**Background**

Structural biology laboratories mix crystallisation screens from about ten stock solutions, in a different ratio in every well. By hand, one plate takes hours, and thick polymer solutions spoil the volumes. Universities and research institutes need a ten-channel benchtop dispenser for this work that never touches the plate. They buy by public tender, which weighs price and ten years of upkeep by their own technicians.

**Goals**

- Deliver each of ten liquids to any well of a 96- or 384-well plate (ANSI/SLAS 1 and 4) up to 20 mm high and 0.3 kg.
- Set volumes in steps of 0.25 µL or finer; throw single drops of up to 10 µL.
- Drive the liquid at up to 4 bar.
- Hold 4 mL per channel, and fill all ten from open reservoirs within 15 s (water).
- Let a technician exchange a failed channel within an hour, without aligning it.

**Constraints**

- At most 650 mm wide, 620 mm deep in use and 700 mm high, to fit under a shelf; at most 55 kg.
- 100 to 240 V mains through an IEC 60320 C14 inlet, 100 W; run from a notebook over USB.
- Withstands spilt salt solutions and wiping with ethanol.
- Finger gaps to ISO 13854 (25 mm); one button cuts the power to everything that moves.
- 100 machines a year. Each uses about 200 sets of wetted pieces a year, which are thrown away with the liquid.
- Build cost of at most €14,000 a machine, and €1 for the wetted pieces of one channel.
- The maker is a small precision machine shop with two fitters. Tooling may cost €60,000 in all, most of it for the throwaway pieces.

**Design reasoning**

**What one drop asks for**

1. **Syringes, not valves.** A pressurised bottle with a valve wets the valve, which can't be thrown away for €1, and its volume changes with viscosity. A disposable syringe displaces a known volume.

2. **A 7.5 mm bore and a 1 mm screw.** The bore's area is 44.2 mm². A 200-step motor on a 1 mm lead moves 0.005 mm a step, so one step is 0.22 µL; a 2 mm lead would give 0.44 µL. 4 mL takes 91 mm. A 6 mm bore would need 141 mm. The extra 50 mm counts twice, in barrel and drive, and makes the machine 730 mm high.

3. **The screw measures, a solenoid throws.** At 20 mm/s the screw alone gives a jet of 20 × 44.2 / 0.196 = 4.5 m/s through a 0.5 mm orifice. A 0.5 µL drop is only 0.011 mm of stroke, over before the motor is up to speed, so it would hang on the tip. Instead the carriage sinks by the drop's stroke while the piston's friction holds the rod. The solenoid then strikes the rod down until a hardened striker meets an anvil. At 100 mm/s the jet reaches 23 m/s. The rod's 0.3 mm of play allows 13 µL. A light spring carries the 0.04 kg of armature and rod, so their weight doesn't push the piston.

4. **A blocked tip must not burst the barrel.** At half current the motor gives about 0.15 N m, which is over 900 N on this screw before losses. A friction coupling is set to slip at 68 N. Less 6 N of drag, that is 62 / 44.2 = 1.4 MPa, or 14 bar. The barrel's wall, 0.8 mm at the thin end of the bore, then carries 1.4 × 7.5 / 1.6 = 6.6 MPa, which polypropylene, yielding at about 30 MPa, bears. Steady flow at 4 bar needs 17.7 N plus drag, against 50 N rated.

**Ten drives over one plate**

5. **Two rows of five.** The motors are 35 mm square, so the pitch is 36 mm, four wells. The rows stand 27 mm apart, three wells, with the drives outside and the front row turned round. In a single row the plate would travel about 470 mm to serve every tip and clear the reservoirs. Its 64 mm arm and two 65 mm legs would make the machine 664 mm wide.

6. **The plate moves, the head stands.** The head weighs about 25 kg, the moving stage with a plate about 2.4 kg. Every tip reaches every well with 247.5 × 94.5 mm; the axes have 300 × 102 mm, the surplus in X being for parking clear of the reservoirs. Reaching 200 mm/s in 0.05 s takes about 10 N, and the X screw gives 36 N. Y moves about 1.1 kg with 27 N. Lead-screw steppers on miniature rails suffice, without encoders, which serves the cost aim.

7. **An arch, not a column.** The plate's arm sweeps 364 mm, just where a central column would stand. A hollow arch with a 432 mm opening lets it pass, and its legs carry the cables. The head hangs 113 mm in front: 28 N m over a 28 mm lever puts about 250 N on each of four M8 bolts. Walls of 10 mm in A356 aluminium keep the weight down.

8. **A long flat arm.** The nest's middle is always 243 mm ahead of the Y runner. The 64 × 10 mm arm sags about 0.05 mm under plate and nest (5.3 N × 214³ / (3 × 69,000 × 5,333)), without counting its thinner lap.

**Filling ten syringes at once**

9. **A lift with ten troughs.** Filled one by one, the syringes would take 46 s. The tips span 144 mm, so reservoirs for all ten don't fit the plate's nest either. A lift under the head raises ten troughs by 51 mm, until their floors are 0.1 mm below the tips. It lifts about 15 N with 50 N. Its Tr8 × 2 screw holds without a brake: the thread's slope is 0.09, below the friction of brass on steel, about 0.15.

**Changing syringes and channels**

10. **Twist lock and snap-on piston.** A barrel slides in from the front, rises through a keyhole and locks by a quarter turn. The rod snaps onto the piston with about 30 N. Raised past 111 mm, it leaves the piston behind. A comb with sprung V seats steadies the barrels, which hang 115 mm below their plate.

11. **Channels that align themselves.** Each drive stands on an upright that is pushed against one wall of a slot and held by two M4 screws. The supports are dowelled. A key reaches the rear row's screws through holes in the arch.

**Spills, fingers and cables**

12. A stainless shroud rises with the lift and overlaps a fixed skirt at the front and sides. Lowered, it ends 27 mm above the bench: 25 mm for a finger, and 2 mm because the rubber feet and the lift give a little under load. Raised by 51 mm, it ends at 78 mm and still overlaps the skirt, which reaches 94 mm, by 16 mm. Its back is notched to keep 25 mm from the lift's arm; with the lift fully up, the notch opens 2 mm above the skirt.

13. Flat leads roll beside the solenoids and behind the Y axis. One controller runs stage and lift; two boards beside the channels drive the pumps and solenoids. The stop button opens a relay and also shuts off the soft start, so one welded contact doesn't keep the drives live.

**Making 100 a year**

- Arch and base loop: sand-cast A356, milled at the seats. A die for a 562 mm arch would take the tooling money; a weldment would take the fitters' time.
- Most precision pieces: milled 6061, with related seats cut in one set-up.
- Flat and bent pieces: laser-cut, without press tools.
- Hood: rotationally cast PA6, because a formed sheet would thin over its 355 mm height. The shallower covers are vacuum-formed ABS.
- Barrels (PP), pistons (HDPE) and troughs (PP): injection-moulded; some 20,000 sets a year are to pay for the moulds.
- Bought: ball-screw actuators, motors, solenoids, rails, bushes, sensors, 24 V supply.

**Assembly and service**

1. Build ten channels on the bench; set each coupling against a force gauge.
2. Build the head: supports, socket plate, channels, comb, boards, cable tray.
3. Build stage and lift.
4. Bolt loop and chassis to the arch; add the feet.
5. Fit the stage against two dowels, then front cover, lift and nest.
6. Fit back panel, supply and controller.
7. Bolt on the head; close the arch; fit rear cover and hood; load the troughs.

To exchange a channel, take off hood and cable tray, unplug it, undo two screws and lift it out.

**Check against the brief**

- Every well from every tip: met, with about 3.5 mm to spare at the tightest end.
- Plate 20 mm high, 0.3 kg: met; the tips are 24 mm above its seat, and the arm sags about 0.05 mm.
- 0.25 µL steps: met at 0.22 µL; accuracy to be tested.
- 10 µL drops: the stroke allows 13 µL; that they leave as single drops is to be tested.
- 4 bar: to be tested. The solenoid's 25 N leaves 7.3 N above the pressure, for about 6 N of drag, and pressure tightens the piston's lip. This is the thinnest margin; if the drag passes 7.3 N, a stronger solenoid is needed.
- 4 mL: met; the stroke allows 4.9 mL.
- Filling in 15 s: 2.6 + 4.6 + 2.6 = 9.8 s at rated speeds; to be timed.
- Channel exchange in an hour: to be tested.
- Size: 562 × 563 × 630 mm with the nest out. Width and height are met, under 650 and 700 mm; in depth, the plugs at the back and the guard named under finger gaps must share 57 mm, which is still to be checked.
- Mass: about 50 kg is an estimate, and the limit of 55 kg has to cover the guard too; the pieces' weights must be added up.
- Mains: met, by a C14 inlet and a supply for 100 to 240 V. USB: the back panel has an opening for the socket; running from a notebook is to be tested. 100 W: to be measured. One solenoid on each board takes 2 × 2.4 × 24 = 115 W for 5 ms; whether the other 35 W of the 150 W supply carry the rest is to be worked out.
- Salt and ethanol: to be tested, once the deck, socket plate, head plate, rear support and lift base, now bare aluminium that salt would pit, are anodised.
- Finger gaps: missed. The arm stops 2 and 4 mm from the ends of its slot, the nest passes 7 mm above the troughs and 4 mm from the arch's legs, the troughs rise to the tips, and the shroud passes the base loop at about 16 mm. The drivers halt a stalled axis, but nothing guards these gaps. Before release, plate, troughs and shroud need a clear guard whose switch cuts the drives as the stop button does; how it opens for plates, troughs and syringes, and how much it takes of the 57 mm for the plugs, are to be worked out. The model printed below doesn't have this guard yet. Under the shroud the gap is met, at 27 mm; a shroud that came down to 18 mm would miss the 25 mm by 7 mm.
- Stop button: the circuit cuts every axis, every solenoid and the fan, to be tested. The fan is fed from behind the relay, like the drives; fed straight from the supply, it would run on behind its grille, and "everything that moves" would be missed by that much. Once the drives are off, the supply has only the electronics to carry, so it can do without the fan.
- Build cost, tooling and €1 a channel: not costed; quotes and hours have to be added up before release. Sand casting, laser cutting, open-loop steppers and moulded syringes serve them.
- 100 a year with two fitters: 50 machines each, about one a week; assembly must be timed.
- Ten years of upkeep: not shown; the wear of solenoids, bushes and nuts needs working out.

Two trade-offs remain. A rear syringe comes out only after the one in front of it. I also estimate that 0.2 to 0.3 mL stays in each trough, because the lift sags and its filling height is taught below the stop.

design.py (build123d, millimetres) builds the pieces and their assembly, and ends with product, the parts list, where each made piece names the folder of its shop programs. Its other words: bodies: what moves as one, the first standing still; joins: how the copies of a body hold; joints: a tree, each at 0 in the pose drawn; stops: copies that meet at the end of a range; couples: gears, screws, belts and cables; springs: their two ends; cables: drawn only; order: each copy with the way it comes from, and how far; show: about six seconds of the product at work; yearly: how many are made in a year; spec: the ratings, loads, sizes and flows of such a product; drives: what moves each axis; tools: tool points with their payload; unit: two parts of one bought reducer or screw. Part 1 of 4:

FILE: design.py
"""Benchtop dispenser for crystallisation screens: ten syringe channels, an XY plate stage and a trough lift."""

import math
from functools import cache

from build123d import *


LOW = (Align.CENTER, Align.CENTER, Align.MIN)
HIGH = (Align.CENTER, Align.CENTER, Align.MAX)
UP, DOWN, LEFT, RIGHT, FRONT, BACK = (0, 0, 1), (0, 0, -1), (-1, 0, 0), (1, 0, 0), (0, -1, 0), (0, 1, 0)
SIDES = (-1, 1)

# Metric screws: pitch, clearance hole, counterbore, cap head, key
PITCH = {2: 0.4, 2.5: 0.45, 3: 0.5, 4: 0.7, 5: 0.8, 6: 1, 8: 1.25}
CLEAR = {2: 2.4, 2.5: 2.9, 3: 3.4, 4: 4.5, 5: 5.5, 6: 6.6, 8: 9}
CBORE = {2.5: 5, 3: 6, 4: 8, 5: 9.5, 6: 11, 8: 15}
CAP_HEAD = {2: 3.8, 2.5: 4.5, 3: 5.5, 4: 7, 5: 8.5, 6: 10, 8: 13}
KEY = {2: 1.5, 2.5: 2, 3: 2.5, 4: 3, 5: 4, 6: 5, 8: 6}
SMALL_KEY = {2.5: 1.5, 3: 2, 4: 2.5, 5: 3, 6: 4}
LEAD_IN = 0.4  # chamfer at the mouth of a seat
FIT = 0.02  # a seat is reamed this much under to grip a dowel, or over to let a part go or to take retaining compound
RELIEF = 0.5  # a rail, runner or upright is pushed against one wall of its groove as it is screwed down; the other wall stands this far off

# ---- Frame. x = 0 is the middle of the arch, y = 0 its front face
HEIGHT, DEPTH = 630, 555
FLOOR_GAP = 12
CAST_DRAFT, CORE_DRAFT = 1, 1.5
ARCH_HALF, ARCH_TOP, ARCH_R = 281, 356, 110
GATE_HALF, GATE_TOP, GATE_R = 216, 292, 47  # the opening under the arch
ARCH_DEPTH, ARCH_EDGE_R = 86, 7
ARCH_WALL, ARCH_ROOT_R, ARCH_BACK_T = 10, 4, 2
SEAT_Y, SPOT_Y = 2, 8.4  # milled seats for the loop and the head, and spot faces for their bolts
BEAM_Z = (ARCH_TOP + GATE_TOP) / 2
LEG_X = (ARCH_HALF + GATE_HALF) / 2
BUTTON_Z, BUTTON_CAP = 100, 9  # its steel middle, inside the lit ring
LOOP_HALF, LOOP_REACH, LOOP_W, LOOP_H, LOOP_R, LOOP_EDGE_R = 269.5, 209, 36, 36.5, 80, 5
LOOP_WALL, LOOP_END, LOOP_BOSS = 7, 32, 30  # hollow underside, solid at its ends and feet
LOOP_X = LOOP_HALF - LOOP_W / 2
TENON_W, TENON_H, TENON_R, TENON_PLAY, LOOP_SEAM = 28, 32.5, 5, 0.25, 0.3  # a tenon is milled on each end, 4 inside the cast faces; its shoulder stands just off the arch
LOOP_BOLTS = [(s * LOOP_X + t * 8, 32) for s in SIDES for t in SIDES]  # x, z
FOOT_D, FOOT_STUD = 20, 8
FRONT_FEET = [(s * 175, -193) for s in SIDES]
LEG_FEET = [(s * 244, 28) for s in SIDES]
REAR_FEET = [(s * 222, 322) for s in SIDES]
BACK_SCREWS = [(s * x, z) for s in SIDES for x, z in ((GATE_HALF + 5, 45), (GATE_HALF + 5, 150), (ARCH_HALF - 5, 240), (150, ARCH_TOP - 5), (80, GATE_TOP + 5))]
LOOM_Z, GROMMET_HOLE = 62, 20  # where the looms enter the legs

CHASSIS_Z, CHASSIS_T = 20, 8
CHASSIS_TOP = CHASSIS_Z + CHASSIS_T
CHASSIS_EDGE = [(205, 40), (205, 90), (267, 90), (255, 220), (235, 334)]  # right half
EAR_W, EAR_Y = 28, 44  # the chassis lies on the floor of each leg
EAR_SCREWS = [(s * LEG_X, y) for s in SIDES for y in (55, 75)]
TAIL_W, TAIL_Y = 24, 340.4  # two tails reach back to the rear cover
TAIL_SCREWS = [(s * 190, CHASSIS_Z + CHASSIS_T / 2) for s in SIDES]  # x, z

# ---- Covers
COVER_WALL, COVER_DRAFT = 3, 2
FASCIA_W, FASCIA_H, FASCIA_R, FASCIA_EDGE_R = 429, 204, 11, 6
FASCIA_Y, FASCIA_BACK = 35, 87.5
SLOT_W, SLOT_H, SLOT_Z, SLOT_R = 370, 34, 143, 4
REAR_Y, SEAM = ARCH_DEPTH + ARCH_BACK_T, 0.5
REAR_SIDE = [(277, 50), (260, 220), (240, DEPTH - LOOP_REACH - 2)]  # the side's arc in plan
REAR_ROOF = [(50, 221), (215, 212), (350, 187)]  # the roof's arc, y and z
REAR_R = 18
PORT_W, PORT_TOP = 300, 128  # notch for the back panel
TAIL_SPOT_Y = 343.2  # spot faces for the rear cover's screws
PEG_X, PEG_Y, PEG_HOLE = 235, REAR_Y + 1, 7.6  # the cover's front hangs in the arch's back by two screw heads
HOOD_Z, HOOD_HALF, HOOD_SHOULDER = 275, 170.6, 617
HOOD_FRONT, HOOD_BACK = (-95.5, -78), (97, 85)  # y from the head's middle, at the rim and at the crown
HOOD_R, HOOD_TOP_R = 10, 7
VENT_L, VENT_W, VENT_PITCH, VENT_Z, VENTS = 50, 6, 16, 310, 11  # in the hood's back, level with the motors
BLOCK_HALF, BLOCK_H, BOND = 12, 20, 0.12  # blocks bonded inside the covers
INSERT_D, INSERT_L = 5, 8

# ---- Head. Its sizes count from the middle of the ten syringes
HEAD_X, HEAD_Y = -21.5, -111
WELL = 9  # ANSI/SLAS 4 well pitch
CHANNEL_PITCH, ROW_PITCH = 4 * WELL, 3 * WELL
ROW = [k * CHANNEL_PITCH for k in range(-2, 3)]
SYRINGES = [(s * x, s * ROW_PITCH / 2) for s in SIDES for x in ROW]  # the front bank is the rear one turned round
SOCKET_T, SOCKET_ROOF, SOCKET_TONGUE, GROOVE_W = 12, 3, 188, 17
KEYHOLE_D, KEYHOLE_SLOT, KEYHOLE_R, KEYHOLE_LEAD, SIGHT_D = 14.2, (10, 22), 3, 1.2, 4.4
SOCKET_W, SOCKET_D = 232, 172
SOCKET_TOP = HOOD_Z + SOCKET_T
SOCKET_SCREWS = [(s * 108, y) for s in SIDES for y in (-66, 0, 66)]
SOCKET_PINS = [(s * 108, s * 20) for s in SIDES]
PIN_SLOT_L, PIN_SLOT_W, PIN_SLOT_DEPTH = 6, 4.06, 9  # in the head plate the first dowel has a reamed hole, and the second a slot that points at it
PLATE_W, PLATE_T, PLATE_FRONT, PLATE_BACK, PLATE_R = 326, 15, -88, 90, 12
PLATE_TOP = SOCKET_TOP + PLATE_T
BANK_W, BANK_FACE = 200, 73.5  # the window in which the two banks stand
SUPPORT_H, SUPPORT_T, MOUNT_W = 56, 12.5, 280
MOUNT_Y = SEAT_Y - HEAD_Y
SUPPORT_Y, SUPPORT_SHIFT, SUPPORT_SLOT, UPRIGHT_GRIP = 80, 10, 2, 8.5  # each channel stands in a slot of its support
FRONT_SUPPORT_SCREWS = [(x - SUPPORT_SHIFT, -SUPPORT_Y) for x in ROW[::2]]
REAR_SUPPORT_SCREWS = [(x + SUPPORT_SHIFT, y) for x in ROW[::2] for y in (82, 103)]
SUPPORT_PINS = [(x + s * SUPPORT_SHIFT, s * SUPPORT_Y) for s in SIDES for x in ROW[1::2]]  # the front pair, then the rear pair
HEAD_BOLTS, HEAD_PINS, LOOM_X, LOOM_HOLE = (-105, -36, 36, 105), (-70, 70), 126, 14
HOOD_BLOCK_X = HOOD_HALF - COVER_WALL - (PLATE_TOP - HOOD_Z) * math.tan(math.radians(COVER_DRAFT)) - BOND - BLOCK_HALF
HOOD_SCREWS = [(s * round(HOOD_BLOCK_X, 1), t * 70) for s in SIDES for t in SIDES]
COMB_Z, COMB_T, COMB_W, COMB_FRONT, COMB_BACK, COMB_SLOT = 191, 3, 180, -24, 52, 9.8
POST_W, POST_FRONT, POST_BACK, POST_R = 96, 65, 105, 3
POST_POCKET = 36
POST_H = HOOD_Z - COMB_Z - COMB_T
NOSE_W, NOSE_Y, NOSE_R, NOSE_LAP, NOSE_SCREWS = 88, 41, 7, 12, (13, 68)
POST_SCREWS = [(s * 36, 78) for s in SIDES]
COMB_SCREWS = [(s * 36, 90) for s in SIDES]
POST_PINS, POST_PIN_SUNK = [(s * 40, 70) for s in SIDES], 11  # two dowels in each end of the post locate it on the socket plate, and comb and clip on it
CLIP_T, CLIP_GAP, CLIP_FINGERS = 1.5, 11, (8.5, 4.2)  # widths of the long and the short finger
CLIP_ROOT, CLIP_BACK, CLIP_SCREWS = 40, 77, [(x + s * 7, 46) for x in ROW for s in SIDES]
CLIP_NOSE, CLIP_VEE, CLIP_RAMP, CLIP_BITE = 2.5, 40, 9, 0.9  # each V seat is cut this far into its barrel's place, so that it presses with 3 N

# ---- One channel. Its sizes count from the syringe's axis, y outward to the screw
SHOT = 0.3  # the rod's play between anvil and solenoid: the largest shot, at 44 microlitres a millimetre
TRAVEL, HOME = 130, 95  # of the carriage: past the piston's stroke it pulls the rod off the piston's stub
OVERTRAVEL = 2  # below the piston's seat: the rod snaps onto a new piston and pushes it home until the coupling slips
TIP_Z, TIP_D, TIP_L, BARREL_D, BARREL_DRAFT = 160, 2, 11, 9.1, 0.5
BORE, ORIFICE, ORIFICE_L, CONE_Z, CONE_D, MOUTH_D, MOUTH_L = 7.5, 0.5, 0.6, 12.5, 5.7, 8.3, 0.8
BARREL_L = SOCKET_TOP - TIP_Z
RIB_L, RIB_T, RIBS = 29, 1.2, 8
COLLAR_D, COLLAR_L, WING_SPAN, WING_W, WING_T, WING_R = 13.9, 1.6, 21, 9, 1.8, 1.5  # twist lock
GATE_FLAT = 0.4  # off each wing's tip, so that the gate's vestige clears the keyhole and the guide
RAMP_H, RAMP_W = 0.7, 1  # round the wings' top: it finds the keyhole and lifts the balls
LOCK_H, LOCK_LUG, LOCK_LUG_R = WING_T + 0.1, 7.6, 3.05  # room for the wings, and the lugs that stop them with the balls in their dimples
DETENTS, DIMPLE = [(s * 8.3, -s * 2.4) for s in SIDES], 0.25  # a ball presses on each wing with 7 N
PLUNGER_L, PLUNGER_BALL, PLUNGER_STROKE = 9, 2.5, 0.8  # M4 ball plunger
NOSE_Z, STEM_Z, LIP_Z, RING_Z, RIM_Z, PISTON_D, CUP_D = 0.9, 11.4, 11.5, 15, 15.7, 7.3, 4.2  # the piston, from the barrel's tip
SKIRT_T, SKIRT_ROOT, LIP, LIP_L = 0.36, 0.45, 0.12, 0.2  # its skirt flares forward to a lip this much over the bore, which drags with 5 N; the liquid presses it tighter
HOLLOW_D, RIDGE_GAP = 6.4, 0.1  # the hollow under the skirt; a ridge in the barrel fills it, so that it traps no air
SHOULDER_Z = TIP_Z + STEM_Z
STROKE = SOCKET_TOP - TIP_Z - RIM_Z  # the piston's rim meets the guide at the top of the stroke
STUB_D, STUB_L, STUB_TIP, BEAD_D, BEAD_Z, BEAD_L, BEAD_RAMP = 2.4, 4.3, 2.2, 2.6, 2.7, 0.2, 1  # the stub's bead snaps into the rod with about 30 N; the groove's edge bites its ramp, so there is no play
ROD_D, ROD_BORE, ROD_SEAT, ROD_MOUTH, ROD_GROOVE_Z, ROD_GROOVE_L = 4, 2, 2.5, 2.9, 2.5, 1.5
GUIDE_W, GUIDE_D, GUIDE_H, GUIDE_SCREW, GUIDE_BORE, ISLAND_D = 35, 26, 12, 13.3, 4.8, 7.3
GUIDE_PEGS, PEG_D, PEG_L = [(s * GUIDE_SCREW, s * 7) for s in SIDES], 3, 2.5
LEAD_WAY, LEAD_WAY_Z = (6, 12), 7  # a groove in the guides for the sensor leads
EYE, EYE_GAP, EYE_D, EYE_L = (-8.3, -2.7), 1, 3, 15  # the reflective sensor sees a locked barrel's wing, or else a hole
SCREW_Y, LEAD = 34, 1  # size 20 ball screw actuator
RAIL_Z, RAIL_L, RAIL_W, RAIL_BASE, RAIL_FACE, RAIL_FLOOR = 304, 200, 40, -12.5, 7.5, 2.5
RAIL_HOLES = [(t * 9, z) for z in (40, 100, 160) for t in SIDES]
SLIDER_L, SLIDER_W, SLIDER_HOLES = 46, 23, [(t * 9, s * 10) for s in SIDES for t in SIDES]
NIPPLE = (2, 8.6)  # for grease, on the slider's upper end
HOUSING_H, FLANGE_T, FLANGE_PILOT, FLANGE_SCREWS = 49, 7, 1.5, [(-4, t * 15.5) for t in SIDES]
FLANGE_Z = RAIL_Z + RAIL_L + HOUSING_H
PUMP_MOTOR, PUMP_MOTOR_L, PUMP_MOTOR_HOLES = 35, 52, [(s * 13, s * 13) for s in SIDES]  # NEMA 14
END_CAP, CAP_STEP = 9, 0.3  # the motor's laminations stand back between its two end caps
MOTOR_PILOT, COUPLING_Z, COUPLING_D = 22, RAIL_Z + RAIL_L + 22, 16
FLANGE_BORE = COUPLING_D + 1  # the coupling goes through it, clamped on the motor's shaft
UPRIGHT_T, UPRIGHT_H, UPRIGHT_IN, UPRIGHT_LIP, UPRIGHT_SCREWS = 5.5, 187, 15, 10, (25, 49)  # thin enough to lift out past the next channel
UPRIGHT_X, UPRIGHT_OUT = RAIL_BASE + UPRIGHT_LIP / 2, BANK_FACE - ROW_PITCH / 2
KEY_HOLE, KEY_HOLES = 5.5, [(HEAD_X + x + UPRIGHT_X, SOCKET_TOP + z) for x in ROW for z in UPRIGHT_SCREWS]  # a key reaches the rear bank's screws through the arch
BRACKET_Z, BRACKET_W, BRACKET_D, BRACKET_H, BRACKET_MID = 320, 25, 26, 40, 19
BRACKET_ARM, BRACKET_REGISTER = 15.5, 2  # half the arm's height, and how far it reaches round the slider
WINDOW_W, WINDOW_Z, WINDOW_H = 10, 27, 7  # for a feeler gauge
BUSH_D, BUSH_L, BUSH_Z, SPINDLE_D, SPINDLE_DROP = 12, 22, 1, 5, 3
ANVIL_D, ANVIL_T, ANVIL_L, STRIKER_D, STRIKER_T = 15, 1.5, 3.5, 9, 4
ANVIL_BORE, STRIKER_BORE, SPIGOT_L, SPINDLE_THREAD, TIP_CHAMFER = 5.3, 3.1, 7, 7.5, 0.3
ANVIL_SPIGOT, SPIGOT_D = BUSH_D + 0.05, ROD_SEAT - 0.04
STRIKER_Z = BRACKET_Z + WINDOW_Z + ANVIL_T
SPINDLE_L = WINDOW_Z + ANVIL_T + SPINDLE_DROP
ROD_L = BRACKET_Z - SPINDLE_DROP - SHOULDER_Z
SOLENOID_Z, SOLENOID_L, SOLENOID_PILOT = BRACKET_Z + BRACKET_H, 45, 16
SOLENOID_SCREWS, SOLENOID_SUNK, SOLENOID_LEAD = [(s * 8.5, s * 8.5) for s in SIDES], 20, (-16, 10, 33)
PILOT_L = SOLENOID_Z - STRIKER_Z - STRIKER_T - SHOT
SPRING_L, SPRING_FREE, SPRING_D, SPRING_WIRE, ARMATURE_D = 9, 13.5, 11, 0.5, 9
FLAG_T, FLAG_SCREWS, LOW_FLAG_SCREW = 0.8, [(-6.5, 13), (6.5, 35)], (-8, 14)
FLAG_X, HOME_FLAG_Y = (BRACKET_W + FLAG_T) / 2, 6
LOW_FLAG_DROP = 13  # it breaks the low switch's beam at the piston's seat, and clears the switch's root in the overtravel
FORK_H, FORK_ROOT, FORK_EAR, FORK_EAR_T = 10, 4, 8, 2  # slotted optical switch

# ---- Boards under the hood
CARD_X, CARD_W, CARD_H, CARD_T, CARD_FOOT = 104, 120, 270, 2, 24  # the bracket
CARD_SCREWS = [(CARD_X + 16, t * 42) for t in SIDES]
DRIVER_Z, DRIVER_H, BOARD_T, STANDOFF_L, CLINCH_D = 345, 200, 1.6, 8, 4.2
DRIVER_HOLES = [(t * 55, v) for v in (5, 100, 195) for t in SIDES]
DRIVER_ROWS = [62 + 29 * k for k in range(5)]  # one row of parts for each channel
DRIVER_PLUGS = {"motor": 46, "solenoid": -12, "home": -26, "base": -42}  # across the row
DRIVER_POWER, DRIVER_LINK = (42, 16), (20, 16)
LEAD_WINDOW = (23, 15.5)
TRAY_W, TRAY_T, TRAY_SCREW, TRAY_FLEX = 32, 3, CARD_X - 8, (8, 12.5)  # each solenoid's flat lead is woven through two slots at these y
FLEX_SLOT, FLEX_REACH = 2, (-2.5, 4.5)  # the slots' width, and their ends from the lead's middle

# ---- Plate stage
NEST_X, NEST_Y, NEST_Z, NEST_W, NEST_D, NEST_T, NEST_R = 151, -68, 130, 156, 112, 12, 6
MICROPLATE = (128.3, 86)  # takes the ANSI/SLAS 1 footprint of 127.76 x 85.48
LEDGE, NEST_POCKET = 5, 6
X_RANGE, Y_RANGE, STAGE_LEAD = (-300, 0), (-94, 8), 16  # brings each well of a 384-well plate under each tip
ARM_W, ARM_T, ARM_LAP, ARM_END = 64, 10, 24, 211
LAP_SCREWS = [(s * 22, NEST_Y + NEST_D / 2 + y) for s in SIDES for y in (6, 18)]
LAP_PINS = [(s * 28, NEST_Y + NEST_D / 2 + ARM_LAP / 2) for s in SIDES]
PLUNGERS = [((MICROPLATE[0] / 2, 0), LEFT), ((48, MICROPLATE[1] / 2), FRONT)]
PLUNGER_Z, PLUNGER_SUNK, NEST_LEAD = NEST_T - NEST_POCKET + 2.2, 0.1, 0.6  # only the balls meet the plate's lowest flange
GUIDE_RAIL_W, GUIDE_RAIL_H, GUIDE_RAIL_PITCH, RUNNER_H, RUNNER_L, RUNNER_W, RUNNER_HOLES = 15, 10, 40, 16, 58.8, 32, 25  # miniature rail 15
RUNNER_SCREWS = [(s * RUNNER_HOLES / 2, t * RUNNER_HOLES / 2) for s in SIDES for t in SIDES]
X_RAIL_L, X_RAIL_Y, X_SCREW_Y, X_SCREW_Z = 360, (108, 204), 156, 54
REGISTER = 1  # rails and runners lie in grooves this deep
X_PLAY = ((0, RELIEF), (RELIEF, RELIEF))  # before and behind each X rail and runner: the front pair leads, and the rear one follows it
Y_RAIL_L, Y_RAIL_Y, Y_RUNNER, Y_SCREW_Z, Y_SCREW_L = 164, 132, 175, 154, 140
CARRIAGE_W, CARRIAGE_T, CARRIAGE_FRONT, CARRIAGE_BACK = 72, 10, 42, 227
CARRIAGE_TOP = NEST_Z - RUNNER_H + 2 * REGISTER
CARRIAGE_Z = CARRIAGE_TOP - CARRIAGE_T
STAGE_TOP, STAGE_T, STAGE_D, CHEEK_T = CARRIAGE_Z - RUNNER_H + 2 * REGISTER, 10, 128, 10
X_BLOCK_L, X_BLOCK_W, Y_BLOCK_L, Y_BLOCK_Y, BUFFER_D, BUFFER_H = 40, 26, 16, 203, 10, 8
STAGE_X = NEST_X + X_RANGE[0] / 2
STAGE_HALF = -X_RANGE[0] / 2 + X_BLOCK_L / 2 + BUFFER_H + CHEEK_T
CHEEK_H = STAGE_TOP - STAGE_T - CHASSIS_TOP
CHEEK_SCREWS, STAGE_SCREWS, CHEEK_PIN, X_BUFFER_Z = (-52, 0, 52), (-28, 28), 8, 73
X_BLOCK_SCREWS = [(s * 13, 0) for s in SIDES]
Y_BLOCK_SCREWS, Y_PLATE_SCREWS, Y_PLATE_T = (-20, 20), (-21, 21), 8
STOP_X, STOP_D, STOP_H = -12, 8, 8  # a spacer stops the Y runner at the front
Y_STOP_Y = Y_RUNNER + Y_RANGE[0] - RUNNER_L / 2 - STOP_D / 2
X_FORK, Y_FORK, Y_VANE_Y = (NEST_X + 3.5, 130.5), (23, 149), 139  # X is at home only once the nest is clear of the lift
VANE_W, VANE_H, VANE_FOOT, VANE_HOLE = 10, 9, 12, 7.5
STAGE_MOTOR, STAGE_MOTOR_HOLES = 42.3, [(s * 15.5, t * 15.5) for s in SIDES for t in SIDES]  # NEMA 17
X_MOTOR_L, X_SCREW_L, Y_MOTOR_L = 48, 2 * STAGE_HALF - 1, 40
NUT_D, NUT_T, NUT_BARREL, NUT_SEAT, LEAD_SCREW_D = 22, 3.5, 10.2, 10.4, 8
NUT_HOLES = [(8, 0), (0, 8), (-8, 0), (0, -8)]
BEARING = (8, 16, 5)  # 688
Y_PLATE_TOP, STAGE_BACK = 22, X_SCREW_Y + STAGE_D / 2
SHELF_X, SHELF_D, SHELF_T, SHELF_TOP, SHELF_WALL = (-180, 30), 34, 1.5, 95, 15  # the Y axis's flat leads roll on it
SHELF_SCREWS = [(x, STAGE_TOP - STAGE_T / 2) for x in (-165, -75, 15)]  # x, z
SHELF_CLIP, SHELF_NUT_D = (14, CARRIAGE_BACK + Y_PLATE_T / 2), 5.4
P_CLIP_T, P_CLIP_REACH, TRAY_LEAD_D, FLAT_W, FLAT_T = 1.2, 8, 3, 11, 1  # nylon clips for a round lead and for flat ones

# ---- Trough lift, under the middle of the head
LIFT, LIFT_LEAD = 51, 2  # the stop lies just short of the tips, and the filling height is taught below it
BASE_W, BASE_D, BASE_T = 154, 89, 12
TONGUE_W, TONGUE_END, TONGUE_SCREWS = 44, 211, [(s * 14, y) for s in SIDES for y in (163, 200)]
LIFT_WAY, LIFT_WAY_D, LIFT_GROOVE = (35, 182), 16, 6  # the lift's cables go down and come up at these y
PLUG_WAY = 20  # the first of these ways is open to the motor's window, and wide enough for its plug
STRIP_W, STRIP_Y, STRIP_SCREWS = 32, (22, 152), [(s * 11, y) for s in SIDES for y in (52, 144)]  # closes their groove
TRAY_CLIP = (-38, 80)  # x and z at which the tray sensor's lead is held
DECK_Z, DECK_W, DECK_D, DECK_T, DECK_R, DECK_SET_SCREW = 95, 181, 132, 12, 5, 8
DECK_TOP = DECK_Z + DECK_T
SHROUD_W, SHROUD_D, SHROUD_Z, SHROUD_R, SKIN = 159, 93, 27, 4, 1  # lowered, the shroud leaves a finger's gap above the bench, and 2 for the give of feet and lift
SHROUD_SUNK, SHROUD_GAP, SHROUD_PLAY, PAD_R = 8, 135, 0.6, 15
FINGER_GAP = 25  # ISO 13854, kept between the shroud and the lift's tongue
SHROUD_H = DECK_Z + SHROUD_SUNK - SHROUD_Z
TOWER_W, TOWER_D, TOWER_GAP, WEB_Z, WEB_T = 150, 52, 72, 32, 4
TOWER_H = DECK_Z - CHASSIS_Z
TOWER_SCREWS = [(s * 42, t * 18) for s in SIDES for t in SIDES]
SLEEVE_D, SLEEVE_H, SLEEVE_SCREWS = 88, 74, [(t * 17, 55) for t in SIDES]
SHAFT_X, SHAFT_D, SHAFT_L, LIFT_BUSH = 56, 8, 81, (15, 24)
SHAFT_SUNK, SHAFT_THREAD = 3, 9
QUILL_Z, LIFT_SCREW_L, LIFT_MOTOR_L, LIFT_FORK = 41.5, 70, 23, (48, 88)
QUILL_HOLE, QUILL_CBORE, QUILL_SUNK = 3.8, 6.5, 3.2  # the quill floats 0.4 each way, so that the nut centres on the screw; its screws are tightened last, with the lift down
FRAME_W, FRAME_D, FRAME_H, FRAME_LIP, FRAME_LIP_W = 182, 134, 15, 20, 164
FRAME_FOOT = 8
MAGNETS, FRAME_PINS, TRAY_EYE = [(s * 86, -57) for s in SIDES], [(s * 80, 55) for s in SIDES], (-54, 36)
PIN_D, PIN_TIP, PIN_H, PIN_SHANK, PIN_L = 12, 3, 8, 4, 8  # tapered, so that the frame slides home
TROUGH_Y, TROUGH_W, TROUGH_L, TROUGH_RIM, TROUGH_R, TROUGH_TAB = 32.5, 27.5, 56, 2, 6, (14, 7)
TROUGH_H, TROUGH_WALL, TROUGH_FLOOR = 14, 0.9, (10, 24, -12)  # the deepest part lies under the tip
TROUGH_KEY_Y, TROUGH_KEY_X, TROUGH_KEY_H = 15, 15.4, 5  # two ribs under the rim let it in one way round only

# ---- Supply and controller
PANEL_Y, PANEL_W, PANEL_H, PANEL_T, PANEL_FOOT = 334, 320, 107, 2, 15
PANEL_SCREWS = [(x, PANEL_Y - 10.5) for x in (-145, -45, 145)]
INLET, FAN = (-5, 88), (-100, 95)  # x, z; IEC 60320 C14 inlet and 60 mm fan
INLET_CUT, INLET_TABS = (27.5, 47.5), [(-7, 14), (7, 14), (0, -11.5)]  # live, neutral, earth
BOOT_T, BOOT_Z, BOOT_STRETCH = 1.5, (-42, -10), 1.4  # the boot is stretched this much over the inlet's back
FAN_HOLES = [(s * 25, t * 25) for s in SIDES for t in SIDES]
SUPPLY, SUPPLY_HOLES = (-115, 270), [(s * 58.5, t * 38.5) for s in SIDES for t in SIDES]
SUPPLY_Z, SUPPLY_PLATE, SUPPLY_PLATE_SCREWS = CHASSIS_TOP + PANEL_T, (184, 88), [(-86, 0), (86, 30)]
SUPPLY_TERMINAL, SUPPLY_TERMINALS = (77.5, 12), [9.5 * k - 40.75 for k in range(7)]  # x and z; y of +, +, -, -, earth, N, L
EARTH = (2, 300)
CONTROLLER, CONTROLLER_W, CONTROLLER_D = (120, 281), 190, 100
CONTROLLER_HOLES = [(x, y) for x in (-90, 0, 90) for y in (-45, 31)]
CONTROLLER_TOP = CHASSIS_TOP + STANDOFF_L + BOARD_T
SUPPLY_PLUG_PITCH = 5.5  # two-pole Mini-Fit Jr
CONTROLLER_PLUGS = {
    "supply": (-80, 12), "head 1": (-78, -30), "head 2": (-78, -12), "link 1": (-58, -42), "link 2": (-58, -30),
    "x motor": (-25, -42), "y motor": (20, -42), "lift motor": (62, -42), "x home": (80, -24), "y home": (80, -12),
    "lift home": (80, 0), "tray": (80, 12), "button": (-30, 42), "fan": (-62, 42), "usb": (-13, 36),
}


# ---- Features that many pieces share


def facing(point, out, across=None):
    """A place whose z axis points out of the work."""
    return Plane(point, x_dir=across, z_dir=out).location


def bore(points, out, d, depth, lead=0):
    """Holes from a face, with a lead-in chamfer where something is pressed in."""
    with Locations(*[facing(p, out) for p in points]):
        Cylinder(d / 2, depth, align=HIGH, mode=Mode.SUBTRACT)
        if lead:
            Cone(d / 2, d / 2 + lead, lead, align=HIGH, mode=Mode.SUBTRACT)


def tapped(points, out, d, depth):
    """Blind threads, drilled three pitches deeper."""
    bore(points, out, d, depth)
    bore(points, out, d - PITCH[d], depth + 3 * PITCH[d])


def counterbored(points, out, d, sink, through):
    bore(points, out, CBORE[d], sink)
    bore(points, out, CLEAR[d], through)


def countersunk(points, out, d, through):
    """For ISO 10642 heads, flush."""
    bore(points, out, CLEAR[d], through, lead=(2.24 * d - CLEAR[d]) / 2)


def on_z(points, z):
    return [(x, y, z) for x, y in points]


def on_y(points, y):
    return [(x, y, z) for x, z in points]


def on_x(points, x):
    return [(x, y, z) for y, z in points]


def moved(points, du, dv):
    return [(u + du, v + dv) for u, v in points]


def span(u0, u1, v0, v1, r=0, mode=Mode.ADD):
    """A rectangle in the current sketch, by its edges."""
    with Locations(((u0 + u1) / 2, (v0 + v1) / 2)):
        if r:
            RectangleRounded(abs(u1 - u0), abs(v1 - v0), r, mode=mode)
        else:
            Rectangle(abs(u1 - u0), abs(v1 - v0), mode=mode)


def block(x0, x1, y0, y1, z0, z1, mode=Mode.ADD):
    with Locations(((x0 + x1) / 2, (y0 + y1) / 2, (z0 + z1) / 2)):
        Box(abs(x1 - x0), abs(y1 - y0), abs(z1 - z0), mode=mode)


def stud(d, z0, z1, mode=Mode.ADD):
    with Locations((0, 0, z0)):
        Cylinder(d / 2, z1 - z0, align=LOW, mode=mode)


def near(vertices, *points):
    """The sketch corners at these points, and at their mirror images in x."""
    return [v for v in vertices if any(abs(abs(v.X) - abs(u)) + abs(v.Y - w) < 0.01 for u, w in points)]


def turned(*profile):
    """A half section as (radius, z) points, for revolving about z."""
    with BuildSketch(Plane.XZ) as section:
        Polygon(*profile, align=None)
    return section.sketch


def bent_strip(plane, path, t, r):
    """The section of a sheet of thickness t along a path through its middle, bent to the inside radius r."""
    with BuildSketch(plane) as section:
        with BuildLine():
            FilletPolyline(*path, radius=r + t / 2)
        trace(line_width=t)
    return section.sketch


def horseshoe(half, top, r, in_half, in_top, in_r, bottom):
    with BuildSketch() as shape:
        span(-half, half, bottom, top)
        span(-in_half, in_half, bottom, in_top, mode=Mode.SUBTRACT)
        fillet(near(shape.vertices(), (half, top)), r)
        fillet(near(shape.vertices(), (in_half, in_top)), in_r)
    return shape.sketch


def rail_holes(length):
    count = int((length - 12) // GUIDE_RAIL_PITCH) + 1
    return [(k - (count - 1) / 2) * GUIDE_RAIL_PITCH for k in range(count)]


# ---- Frame


def arch_outline(inset=0, bottom=FLOOR_GAP):
    return horseshoe(ARCH_HALF - inset, ARCH_TOP - inset, ARCH_R - inset, GATE_HALF + inset, GATE_TOP + inset, GATE_R + inset, bottom)


def arch_body():
    """The casting's outside, with stock on its soles."""
    with BuildPart() as body:
        with BuildSketch(Plane.XZ.offset(-ARCH_DEPTH)):
            add(arch_outline(bottom=FLOOR_GAP - 3))
        extrude(amount=ARCH_DEPTH, taper=CAST_DRAFT)
        fillet([e for e in body.edges().group_by(Axis.Y)[0] if e.center().Z > CHASSIS_Z], ARCH_EDGE_R)
    return body.part


def arch_room():
    """The channel inside it, which is open at the back."""
    with BuildPart() as room:
        with BuildSketch(Plane.XZ.offset(-ARCH_DEPTH)):
            add(arch_outline(ARCH_WALL, CHASSIS_Z + 1.5))
        extrude(amount=ARCH_DEPTH - ARCH_WALL, taper=CORE_DRAFT)
        fillet([e for e in room.edges() if e.center().Y < ARCH_DEPTH - 1 and (e.center().Y < ARCH_WALL + 1 or e.center().Z < 30)], ARCH_ROOT_R)
    return room.part


def head_seat():
    with BuildSketch(Plane.XZ) as seat:
        span(HEAD_X - MOUNT_W / 2 - 1, HEAD_X + MOUNT_W / 2 + 1, GATE_TOP - 15, ARCH_TOP + 15)
    return seat.sketch


def loop_seats():
    with BuildSketch(Plane.XZ) as seats:
        for s in SIDES:
            span(s * LOOP_X - TENON_W / 2 - TENON_PLAY, s * LOOP_X + TENON_W / 2 + TENON_PLAY, 0, FLOOR_GAP + TENON_H + TENON_PLAY, TENON_R)
    return seats.sketch


def ear_seats():
    with BuildSketch(Plane.XZ.offset(-ARCH_DEPTH)) as seats:
        for s in SIDES:
            span(s * LEG_X - EAR_W / 2 - 7, s * LEG_X + EAR_W / 2 + 7, CHASSIS_Z, CHASSIS_Z + 14, 6.5)
    return seats.sketch


def make_arch():
    with BuildPart() as arch:
        add(arch_body())
        add(arch_room(), mode=Mode.SUBTRACT)
        split(bisect_by=Plane.XY.offset(FLOOR_GAP))
        extrude(head_seat() + loop_seats(), amount=SEAT_Y, dir=BACK, mode=Mode.SUBTRACT)
        extrude(ear_seats(), amount=ARCH_DEPTH - EAR_Y + 1, dir=FRONT, mode=Mode.SUBTRACT)
        for d, points in ((8, [(HEAD_X + x, BEAM_Z) for x in HEAD_BOLTS]), (6, LOOP_BOLTS)):
            bore(on_y(points, SPOT_Y + 3), BACK, CBORE[d] + 1, 3)
            bore(on_y(points, ARCH_WALL), BACK, CLEAR[d], ARCH_WALL)
        bore([(HEAD_X + s * LOOM_X, ARCH_WALL, BEAM_Z) for s in SIDES], BACK, LOOM_HOLE, ARCH_WALL)
        bore(on_y(KEY_HOLES, ARCH_WALL), BACK, KEY_HOLE, ARCH_WALL)
        bore([(HEAD_X + x, SEAT_Y, BEAM_Z) for x in HEAD_PINS], FRONT, 6 + FIT, ARCH_WALL, LEAD_IN)
        bore([(-LEG_X, ARCH_WALL, BUTTON_Z)], BACK, 19.5, ARCH_WALL)
        tapped(on_y(BACK_SCREWS, ARCH_DEPTH), BACK, 4, 8)
        bore(on_z(LEG_FEET, FLOOR_GAP), DOWN, 6, 13)
        countersunk(on_z(EAR_SCREWS, FLOOR_GAP), DOWN, 6, ARCH_WALL)
    return arch.part


def make_arch_back():
    with BuildPart() as back:
        with BuildSketch(Plane.XZ):
            add(arch_outline())
            for s in SIDES:
                span(s * LEG_X - EAR_W / 2 - 1, s * LEG_X + EAR_W / 2 + 1, 0, CHASSIS_TOP + 1, mode=Mode.SUBTRACT)
            with Locations(*BACK_SCREWS):
                Circle(CLEAR[4] / 2, mode=Mode.SUBTRACT)
            with Locations(*[(s * LEG_X, LOOM_Z) for s in SIDES]):
                Circle(GROMMET_HOLE / 2, mode=Mode.SUBTRACT)
            with Locations(*PEGS):
                Circle(PEG_HOLE / 2, mode=Mode.SUBTRACT)
            with Locations(*KEY_HOLES):
                Circle(KEY_HOLE / 2, mode=Mode.SUBTRACT)
        extrude(amount=-ARCH_BACK_T)
    return back.part


def loop_outline(inset, end):
    r = LOOP_R - LOOP_W
    return horseshoe(LOOP_HALF - inset, inset - LOOP_REACH, LOOP_R - inset, LOOP_HALF - LOOP_W + inset, LOOP_W - LOOP_REACH - inset, r + inset, end)


def loop_rooms():
    """The pockets in its underside."""
    with BuildPart() as rooms:
        with BuildSketch() as pockets:
            add(loop_outline(LOOP_WALL, -LOOP_END))
            with Locations(*FRONT_FEET):
                Rectangle(LOOP_BOSS, 2 * LOOP_W, mode=Mode.SUBTRACT)
            fillet([v for v in pockets.vertices() if abs(v.Y + LOOP_END) < 0.01 or abs(abs(abs(v.X) - FRONT_FEET[1][0]) - LOOP_BOSS / 2) < 0.01], 6)
        extrude(amount=LOOP_H - LOOP_WALL, taper=CORE_DRAFT)
        fillet(rooms.edges().group_by(Axis.Z)[-1], 3)
    return rooms.part


def loop_body():
    """The casting's outside, with stock on its ends."""
    with BuildPart() as body:
        with BuildSketch():
            add(loop_outline(0, SEAT_Y + 3))
        extrude(amount=LOOP_H, taper=CAST_DRAFT)
        fillet([e for e in body.edges().group_by(Axis.Z)[-1] if e.center().Y < 0], LOOP_EDGE_R)
    return body.part


def make_loop():
    with BuildPart() as loop:
        add(loop_body())
        add(loop_rooms(), mode=Mode.SUBTRACT)
        split(bisect_by=Plane.XZ.offset(LOOP_SEAM))
        with BuildSketch(Plane.XZ.offset(LOOP_SEAM)) as tenons:
            for s in SIDES:
                span(s * LOOP_X - TENON_W / 2, s * LOOP_X + TENON_W / 2, 0, TENON_H)
            fillet(tenons.vertices().group_by(Axis.Y)[-1], TENON_R)
        extrude(amount=LOOP_SEAM + SEAT_Y, dir=BACK)
        tapped(on_y(moved(LOOP_BOLTS, 0, -FLOOR_GAP), SEAT_Y), BACK, 6, 15)
        tapped(on_z(FRONT_FEET, 0), DOWN, 6, FOOT_STUD + 2)
    return loop.part


def rear_side(inset):
    return [(x - inset, y + k * inset) for (x, y), k in zip(REAR_SIDE, (1, 0, -1))]


def peg_height():
    """Of a block that is bonded under the rear cover's roof."""
    roof = Edge.make_three_point_arc(*REAR_ROOF)
    y, z, _ = roof.arc_center
    return round(z + math.sqrt(roof.radius**2 - (PEG_Y - y) ** 2) - COVER_WALL - BOND - BLOCK_HALF, 1)


PEGS = [(s * PEG_X, peg_height()) for s in SIDES]  # x, z
FASCIA_BLOCKS = [(s * 150, FASCIA_Y + COVER_WALL + BOND + BLOCK_HALF) for s in SIDES]
CHEEK_X = [STAGE_X + s * (STAGE_HALF - CHEEK_T / 2) for s in SIDES]
CHEEK_FEET = [(x, X_SCREW_Y + y) for x in CHEEK_X for y in CHEEK_SCREWS]
STAGE_PINS = [(x, X_SCREW_Y - STAGE_D / 2 - 2) for x in CHEEK_X]  # the stage is pushed up to two dowels, which square it


def make_chassis():
    with BuildPart() as chassis:
        with BuildSketch() as plate:
            Polygon(*CHASSIS_EDGE, *[(-x, y) for x, y in CHASSIS_EDGE[::-1]], align=None)
            for s in SIDES:
                span(s * LEG_X - EAR_W / 2, s * LEG_X + EAR_W / 2, EAR_Y, 100)
            for x, _ in TAIL_SCREWS:
                span(x - TAIL_W / 2, x + TAIL_W / 2, 300, TAIL_Y, 2)
            fillet(near(plate.vertices(), CHASSIS_EDGE[0], CHASSIS_EDGE[-1], (LEG_X - EAR_W / 2, EAR_Y), (LEG_X + EAR_W / 2, EAR_Y)), 5)
            with Locations((HEAD_X, HEAD_Y + LIFT_WAY[1])):
                Circle(LIFT_WAY_D / 2, mode=Mode.SUBTRACT)
            with Locations(*moved(SUPPLY_HOLES, *SUPPLY)):  # for the heads of the supply's screws
                Circle(5, mode=Mode.SUBTRACT)
        extrude(amount=CHASSIS_T)
        bore(on_z(EAR_SCREWS + REAR_FEET, 0), DOWN, 6, CHASSIS_T)
        bore(on_z(moved(TONGUE_SCREWS, HEAD_X, HEAD_Y), 0), DOWN, 5, CHASSIS_T)
        bore(on_z(PANEL_SCREWS + moved(SUPPLY_PLATE_SCREWS, *SUPPLY) + [EARTH], 0), DOWN, 4, CHASSIS_T)
        bore(on_z(moved(CONTROLLER_HOLES, *CONTROLLER), 0), DOWN, 3, CHASSIS_T)
        bore(on_z(CHEEK_FEET, 0), DOWN, CLEAR[5], CHASSIS_T)
        bore(on_z(STAGE_PINS, CHASSIS_T), UP, 4 - FIT, CHASSIS_T, LEAD_IN)
        bore(on_z(FASCIA_BLOCKS, 0), DOWN, CLEAR[4], CHASSIS_T)
        tapped(on_y(moved(TAIL_SCREWS, 0, -CHASSIS_Z), TAIL_Y), BACK, 4, 9)
    return chassis.part


def make_supply_plate():
    """Lets the supply, whose threads are in its floor, be taken out from above."""
    with BuildPart() as plate:
        with BuildSketch():
            RectangleRounded(*SUPPLY_PLATE, 3)
            with Locations(*SUPPLY_HOLES):
                Circle(CLEAR[3] / 2, mode=Mode.SUBTRACT)
            with Locations(*SUPPLY_PLATE_SCREWS):
                Circle(CLEAR[4] / 2, mode=Mode.SUBTRACT)
        extrude(amount=PANEL_T)
    return plate.part


# ---- Covers. Each body is the outside; with a wall it is the room inside, and drop carries it on past the rim


def fascia_body(wall=0, drop=0):
    lean = drop * math.tan(math.radians(COVER_DRAFT))
    with BuildPart() as body:
        with BuildSketch(Plane.XZ.offset(-FASCIA_BACK - drop)):
            with Locations((0, FLOOR_GAP + FASCIA_H / 2)):
                RectangleRounded(FASCIA_W + 2 * (lean - wall), FASCIA_H + 2 * (lean - wall), FASCIA_R + lean - wall)
        extrude(amount=FASCIA_BACK + drop - FASCIA_Y - wall, taper=COVER_DRAFT)
        fillet(body.edges().group_by(Axis.Y)[0], FASCIA_EDGE_R - wall)
    return body.part


def arm_slot():
    with BuildSketch(Plane.XZ) as slot:
        span(-SLOT_W / 2, SLOT_W / 2, SLOT_Z - SLOT_H / 2, SLOT_Z + SLOT_H / 2, SLOT_R)
    return slot.sketch


def fascia_openings():
    """In the underside: for the lift's tongue and for the screws' heads."""
    with BuildSketch() as openings:
        span(HEAD_X - TONGUE_W / 2 - 1, HEAD_X + TONGUE_W / 2 + 1, FASCIA_Y - 10, FASCIA_BACK + 10)
        with Locations(*FASCIA_BLOCKS):
            Circle(5)
    return openings.sketch


def make_front_cover():
    with BuildPart() as cover:
        add(fascia_body())
        add(fascia_body(COVER_WALL, 5), mode=Mode.SUBTRACT)
        extrude(arm_slot(), amount=FASCIA_Y + 10, dir=BACK, mode=Mode.SUBTRACT)
        extrude(fascia_openings(), amount=CHASSIS_Z + 1, dir=UP, mode=Mode.SUBTRACT)
    return cover.part


def rear_body(wall=0, drop=0):
    side = rear_side(wall - drop * math.tan(math.radians(COVER_DRAFT)))
    other = [(-x, y) for x, y in side]
    roof = [(y, z - wall) for y, z in REAR_ROOF]
    with BuildPart() as body:
        with BuildSketch(Plane.XY.offset(FLOOR_GAP - drop)):
            with BuildLine():
                ThreePointArc(*side)
                Line(side[-1], other[-1])
                ThreePointArc(*other[::-1])
                Line(other[0], side[0])
            make_face()
        extrude(amount=REAR_ROOF[0][1] + drop, dir=UP, taper=COVER_DRAFT)
        with BuildSketch(Plane.YZ):
            with BuildLine():
                ThreePointArc(*roof)
                Polyline(roof[-1], (roof[-1][0], -50), (roof[0][0], -50), roof[0])
            make_face()
        extrude(amount=ARCH_HALF + 20, both=True, mode=Mode.INTERSECT)
        fillet([e for e in body.edges() if e.center().Z > FLOOR_GAP + 1], REAR_R - wall)
    return body.part


def rear_port():
    with BuildSketch(Plane.XZ.offset(-PANEL_Y)) as port:
        span(-PORT_W / 2, PORT_W / 2, -10, PORT_TOP, 8)
    return port.sketch


def tail_circles(d):
    with BuildSketch(Plane.XZ) as circles:
        with Locations(*TAIL_SCREWS):
            Circle(d / 2)
    return circles.sketch


def make_rear_cover():
    with BuildPart() as cover:
        add(rear_body())
        add(rear_body(COVER_WALL, 5), mode=Mode.SUBTRACT)
        split(bisect_by=Plane.XZ.offset(-REAR_Y - SEAM), keep=Keep.BOTTOM)
        extrude(rear_port(), amount=20, dir=BACK, mode=Mode.SUBTRACT)
        counterbored(on_y(TAIL_SCREWS, TAIL_SPOT_Y + 1), BACK, 4, 1, 5)
    return cover.part


def hood_body(wall=0, drop=0):
    tall, shoulder, lean = HEIGHT - HOOD_Z, HOOD_SHOULDER - HOOD_Z - wall, math.tan(math.radians(COVER_DRAFT))
    rim, eave = HOOD_HALF - wall + drop * lean, HOOD_HALF - wall - shoulder * lean
    front, back = ([(a + (b - a) * z / tall + s * wall, z) for z in (-drop, tall + 1)] for (a, b), s in ((HOOD_FRONT, 1), (HOOD_BACK, -1)))
    with BuildPart() as body:
        with BuildSketch(Plane.XZ):
            with BuildLine():
                Polyline((-eave, shoulder), (-rim, -drop), (rim, -drop), (eave, shoulder))
                ThreePointArc((eave, shoulder), (0, tall - wall), (-eave, shoulder))
            make_face()
        extrude(amount=HOOD_HALF, both=True)
        with BuildSketch(Plane.YZ):
            Polygon(front[0], *back, front[1], align=None)
        extrude(amount=2 * HOOD_HALF, both=True, mode=Mode.INTERSECT)
        fillet([e for e in body.edges() if abs(e.center().Z - shoulder / 2) < 50], HOOD_R - wall)
        fillet(body.faces().sort_by(Axis.Z)[-1].edges(), HOOD_TOP_R - wall)
    return body.part


def hood_front_notch():
    """The socket plate's tongue shows here."""
    with BuildSketch(Plane.XZ) as notch:
        span(-SOCKET_TONGUE / 2 - 1, SOCKET_TONGUE / 2 + 1, -5, SOCKET_T + 0.6, 2.1)
    return notch.sketch


def hood_back_openings():
    with BuildSketch(Plane.XZ) as openings:
        span(-MOUNT_W / 2 - 1, MOUNT_W / 2 + 1, -10, PLATE_TOP + SUPPORT_H + 1 - HOOD_Z, 2.6)
        with Locations((0, VENT_Z)), GridLocations(VENT_PITCH, 1, VENTS, 1):
            SlotOverall(VENT_L, VENT_W, rotation=90)
    return openings.sketch


def make_hood():
    with BuildPart() as hood:
        add(hood_body())
        add(hood_body(COVER_WALL, 5), mode=Mode.SUBTRACT)
        extrude(hood_front_notch(), amount=HOOD_HALF, dir=FRONT, mode=Mode.SUBTRACT)
        extrude(hood_back_openings(), amount=HOOD_HALF, dir=BACK, mode=Mode.SUBTRACT)
    return hood.part


def make_cover_block():
    """Its +x face leans like a cover's side, its -x face is square."""
    with BuildPart() as lug:
        with BuildSketch(Plane.XZ):
            Polygon((-BLOCK_HALF, 0), (BLOCK_HALF, 0), (BLOCK_HALF - BLOCK_H * math.tan(math.radians(COVER_DRAFT)), BLOCK_H), (-BLOCK_HALF, BLOCK_H), align=None)
        extrude(amount=BLOCK_HALF, both=True)
        bore([(0, 0, 0)], DOWN, INSERT_D, BLOCK_H)
    return lug.part

def make_back_panel():
    mid = PANEL_T / 2
    with BuildPart() as panel:
        extrude(bent_strip(Plane.YZ, [(-PANEL_FOOT, mid), (-mid, mid), (-mid, PANEL_H)], PANEL_T, PANEL_T), amount=PANEL_W / 2, both=True)
        with BuildSketch(Plane.XZ):
            with Locations((INLET[0], INLET[1] - CHASSIS_TOP)):
                RectangleRounded(*INLET_CUT, 1.5)
            with Locations((CONTROLLER[0] + CONTROLLER_PLUGS["usb"][0], CONTROLLER_TOP + 5.5 - CHASSIS_TOP)):  # USB type B
                RectangleRounded(14, 13, 1)
            with Locations((FAN[0], FAN[1] - CHASSIS_TOP)):
                with Locations(*FAN_HOLES):
                    Circle(CLEAR[4] / 2)
                for x in range(-24, 25, 6):  # finger guard
                    with Locations((x, 0)):
                        SlotOverall(round(2 * math.sqrt(28**2 - x**2)), 4, rotation=90)
        extrude(amount=PANEL_T, mode=Mode.SUBTRACT)
        bore(on_z(moved(PANEL_SCREWS, 0, -PANEL_Y), 0), DOWN, CLEAR[4], PANEL_T)
    return panel.part


# ---- Head


def pin_slot():
    (x0, y0), (x1, y1) = SOCKET_PINS
    with BuildSketch() as slot:
        with Locations((x1, y1)):
            SlotOverall(PIN_SLOT_L, PIN_SLOT_W, rotation=math.degrees(math.atan2(y1 - y0, x1 - x0)))
    return slot.sketch


def make_head_plate():
    with BuildPart() as plate:
        with BuildSketch() as outline:
            span(-PLATE_W / 2, PLATE_W / 2, PLATE_FRONT, PLATE_BACK, PLATE_R)
            span(-MOUNT_W / 2, MOUNT_W / 2, 0, MOUNT_Y)
            fillet(near(outline.vertices(), (MOUNT_W / 2, PLATE_BACK)), 4.5)
            RectangleRounded(BANK_W, 2 * BANK_FACE + 1, 4.5, mode=Mode.SUBTRACT)
        extrude(amount=PLATE_T)
        counterbored(on_z(FRONT_SUPPORT_SCREWS + REAR_SUPPORT_SCREWS, 0), DOWN, 5, 6, PLATE_T)
        counterbored(on_z(HOOD_SCREWS, 0), DOWN, 4, 5, PLATE_T)
        bore(on_z(SOCKET_SCREWS + [(s * x, y) for s in SIDES for x, y in CARD_SCREWS], 0), DOWN, 4, PLATE_T)
        bore(on_z(SOCKET_PINS[:1], 0), DOWN, 4 + FIT, PLATE_T, LEAD_IN)
        extrude(pin_slot(), amount=PIN_SLOT_DEPTH, mode=Mode.SUBTRACT)
        chamfer([e for e in plate.edges().group_by(Axis.Z)[0] if (e.center() - Vector(SOCKET_PINS[1])).length < PIN_SLOT_L], LEAD_IN)
        bore(on_z(SUPPORT_PINS, 0), DOWN, 4 - FIT, PLATE_T, LEAD_IN)
    return plate.part


def upright_slots(s):
    """Each takes the back of one channel's upright, whose lip lies against one wall; s is -1 for the front bank."""
    with BuildSketch() as slots:
        for x in ROW:
            span(x + s * (RAIL_BASE - UPRIGHT_T - RELIEF), x + s * (RAIL_BASE + UPRIGHT_LIP), s * (BANK_FACE - SUPPORT_SLOT), s * BANK_FACE)
    return slots.sketch


def make_front_support():
    with BuildPart() as support:
        with BuildSketch():
            span(-BANK_W / 2, BANK_W / 2, -BANK_FACE - SUPPORT_T, SUPPORT_SLOT - BANK_FACE)
            add(upright_slots(-1), mode=Mode.SUBTRACT)
        extrude(amount=SUPPORT_H)
        counterbored([(x - UPRIGHT_X, -BANK_FACE - SUPPORT_T, z - PLATE_T) for x in ROW for z in UPRIGHT_SCREWS], FRONT, 4, SUPPORT_T - UPRIGHT_GRIP, SUPPORT_T)
        tapped(on_z(FRONT_SUPPORT_SCREWS, 0), DOWN, 5, 13)
        bore(on_z(SUPPORT_PINS[:2], 0), DOWN, 4 + FIT, 8, LEAD_IN)
    return support.part


def make_rear_support():
    """Backs the rear bank and carries the whole head on the arch."""
    deep, bolt_z = MOUNT_Y - BANK_FACE, BEAM_Z - PLATE_TOP
    with BuildPart() as support:
        with BuildSketch():
            span(-MOUNT_W / 2, MOUNT_W / 2, BANK_FACE - SUPPORT_SLOT, MOUNT_Y)
            add(upright_slots(1), mode=Mode.SUBTRACT)
        extrude(amount=SUPPORT_H)
        counterbored([(x + UPRIGHT_X, MOUNT_Y, z - PLATE_T) for x in ROW for z in UPRIGHT_SCREWS], BACK, 4, deep - UPRIGHT_GRIP, deep)
        tapped([(x, MOUNT_Y, bolt_z) for x in HEAD_BOLTS], BACK, 8, 22)
        bore([(x, MOUNT_Y, bolt_z) for x in HEAD_PINS], BACK, 6 - FIT, 11, LEAD_IN)
        bore([(s * LOOM_X, MOUNT_Y, bolt_z) for s in SIDES], BACK, LOOM_HOLE, deep + SUPPORT_SLOT)
        tapped(on_z(REAR_SUPPORT_SCREWS, 0), DOWN, 5, 13)
        bore(on_z(SUPPORT_PINS[2:], 0), DOWN, 4 + FIT, 8, LEAD_IN)
    return support.part


def in_channels(points):
    """Points of one channel, in all ten."""
    return [(s * (x + u), s * (ROW_PITCH / 2 + v)) for s in SIDES for x in ROW for u, v in points]


def keyholes():
    with BuildSketch() as holes:
        with Locations(*SYRINGES):
            Circle(KEYHOLE_D / 2)
            RectangleRounded(*KEYHOLE_SLOT, KEYHOLE_R)
    return holes.sketch


def make_socket_plate():
    """A barrel slides along its groove, goes up through the keyhole and is twisted a quarter turn."""
    roof = SOCKET_T - SOCKET_ROOF
    with BuildPart() as plate:
        with BuildSketch() as outline:
            RectangleRounded(SOCKET_W, SOCKET_D, 5)
            span(-SOCKET_TONGUE / 2, SOCKET_TONGUE / 2, HOOD_FRONT[0] + 0.5, 0)
            fillet(near(outline.vertices(), (SOCKET_TONGUE / 2, -SOCKET_D / 2)), 3.2)
            add(keyholes(), mode=Mode.SUBTRACT)
        extrude(amount=SOCKET_T)
        with BuildSketch():
            for x in ROW:
                span(x - GROOVE_W / 2, x + GROOVE_W / 2, -2 * SOCKET_D, ROW_PITCH / 2 + 13, 8)
        extrude(amount=roof, mode=Mode.SUBTRACT)
        bore(on_z(SYRINGES, roof), DOWN, KEYHOLE_D, SOCKET_ROOF, KEYHOLE_LEAD)
        with BuildSketch(Plane.XY.offset(roof)):
            with Locations(*SYRINGES):
                RectangleRounded(*[size + 2 * KEYHOLE_LEAD for size in KEYHOLE_SLOT], KEYHOLE_R + KEYHOLE_LEAD)
        extrude(amount=KEYHOLE_LEAD, taper=45, mode=Mode.SUBTRACT)
        bore(on_z(in_channels([EYE]), SOCKET_T), UP, SIGHT_D, SOCKET_T)
        counterbored(on_z(SOCKET_SCREWS, 0), DOWN, 4, 4.5, SOCKET_T)
        bore(on_z(SOCKET_PINS, SOCKET_T), UP, 4 - FIT, SOCKET_T, LEAD_IN)
        bore(on_z(in_channels(GUIDE_PEGS), SOCKET_T), UP, PEG_D + FIT, 4, LEAD_IN)
        tapped([(x + s * GUIDE_SCREW, y, SOCKET_T) for x, y in SYRINGES for s in SIDES], UP, 2.5, 6)
        countersunk(on_z(POST_SCREWS, SOCKET_T), UP, 5, SOCKET_T)
        bore(on_z(POST_PINS, 0), DOWN, 4 + FIT, 6.5, LEAD_IN)
    return plate.part


def make_comb_post():
    half = NOSE_W / 2 - SKIN
    with BuildPart() as post:
        with BuildSketch() as outline:
            span(-POST_W / 2, POST_W / 2, POST_FRONT, POST_BACK)
            fillet(near(outline.vertices(), (POST_W / 2, POST_BACK)), POST_R)
            span(-half, half, POST_FRONT - NOSE_LAP, POST_FRONT)
        extrude(amount=POST_H)
        with BuildSketch(Plane.XZ.offset(NOSE_LAP - POST_FRONT)):  # lightened under the cover
            span(-27, 27, 8, POST_H - 8, 9)
        extrude(amount=-POST_POCKET, mode=Mode.SUBTRACT)
        tapped(on_z(POST_SCREWS, POST_H), UP, 5, 10)
        tapped(on_z(COMB_SCREWS, 0), DOWN, 4, 9)
        for end, out in ((0, DOWN), (POST_H, UP)):
            bore(on_z(POST_PINS, end), out, 4 - FIT, POST_PIN_SUNK + 1, LEAD_IN)
        for s in SIDES:
            tapped([(s * half, POST_FRONT - NOSE_LAP / 2, z) for z in NOSE_SCREWS], (s, 0, 0), 3, 6.5)
    return post.part


def make_post_cover():
    x, y = (NOSE_W - SKIN) / 2, NOSE_Y + SKIN / 2
    with BuildPart() as cover:
        extrude(bent_strip(Plane.XY, [(-x, POST_FRONT - 0.3), (-x, y), (x, y), (x, POST_FRONT - 0.3)], SKIN, NOSE_R - SKIN), amount=POST_H - 0.6, dir=UP)
        bore([(NOSE_W / 2, POST_FRONT - NOSE_LAP / 2, z - 0.3) for z in NOSE_SCREWS], RIGHT, CLEAR[3], NOSE_W)
    return cover.part


def make_comb():
    """Steadies the barrels near their tips."""
    with BuildPart() as comb:
        with BuildSketch() as outline:
            span(-COMB_W / 2, COMB_W / 2, COMB_FRONT, COMB_BACK, 5)
            span(-POST_W / 2, POST_W / 2, 0, POST_BACK, POST_R)
            with Locations(*[(x, COMB_FRONT) for x in ROW]):
                SlotCenterPoint((0, 0), (0, ROW_PITCH / 2 - COMB_FRONT), COMB_SLOT, mode=Mode.SUBTRACT)
            fillet([v for v in outline.vertices() if abs(v.Y - COMB_FRONT) < 0.01 and abs(v.X) < COMB_W / 2 - 6], 4)
            fillet(near(outline.vertices(), (POST_W / 2, COMB_BACK)), 4)
            with Locations(*COMB_SCREWS):
                Circle(CLEAR[4] / 2, mode=Mode.SUBTRACT)
        extrude(amount=COMB_T)
        bore(on_z(CLIP_SCREWS, 0), DOWN, 2.5, COMB_T)
        bore(on_z(POST_PINS, 0), DOWN, 4 + FIT, COMB_T)
    return comb.part


def make_comb_clip():
    """One strip on the comb's dowels, with two spring fingers at each slot. Each has a V seat that centres one barrel and keeps it from swinging."""
    gap, flank = CLIP_GAP / 2, math.radians(CLIP_VEE)
    left, right = -gap - CLIP_FINGERS[0], gap + CLIP_FINGERS[1]
    apex = barrel_radius(COMB_Z - TIP_Z) / math.cos(flank) - CLIP_BITE
    mouth = (apex - CLIP_NOSE) / math.tan(flank)
    seat = [(gap, CLIP_RAMP), (CLIP_NOSE, mouth + 0.5), (CLIP_NOSE, mouth), (apex, 0), (CLIP_NOSE, -mouth), (CLIP_NOSE, -mouth - 0.5), (gap, -CLIP_RAMP)]
    with BuildPart() as clip:
        with BuildSketch():
            span(ROW[0] + left, ROW[-1] - left, CLIP_ROOT - 4, COMB_BACK, 1.5)
            span(-POST_W / 2, POST_W / 2, CLIP_ROOT, CLIP_BACK, POST_R)
            with GridLocations(CHANNEL_PITCH, 1, len(ROW), 1):
                for s, width in zip(SIDES, CLIP_FINGERS):
                    y = s * ROW_PITCH / 2
                    span(s * gap, s * (gap + width), y - CLIP_RAMP, CLIP_ROOT)
                    Polygon(*[(s * u, y + v) for u, v in seat][::s], align=None)
                span(-gap, gap, CLIP_ROOT - 8, CLIP_ROOT, 2, Mode.SUBTRACT)
                span(right, CHANNEL_PITCH + left, CLIP_ROOT - 8, CLIP_ROOT, 2, Mode.SUBTRACT)
        extrude(amount=-CLIP_T)
        bore(on_z(CLIP_SCREWS, 0), UP, CLEAR[2.5], CLIP_T)
        bore(on_z(POST_PINS, 0), UP, 4 + FIT, CLIP_T)
    return clip.part
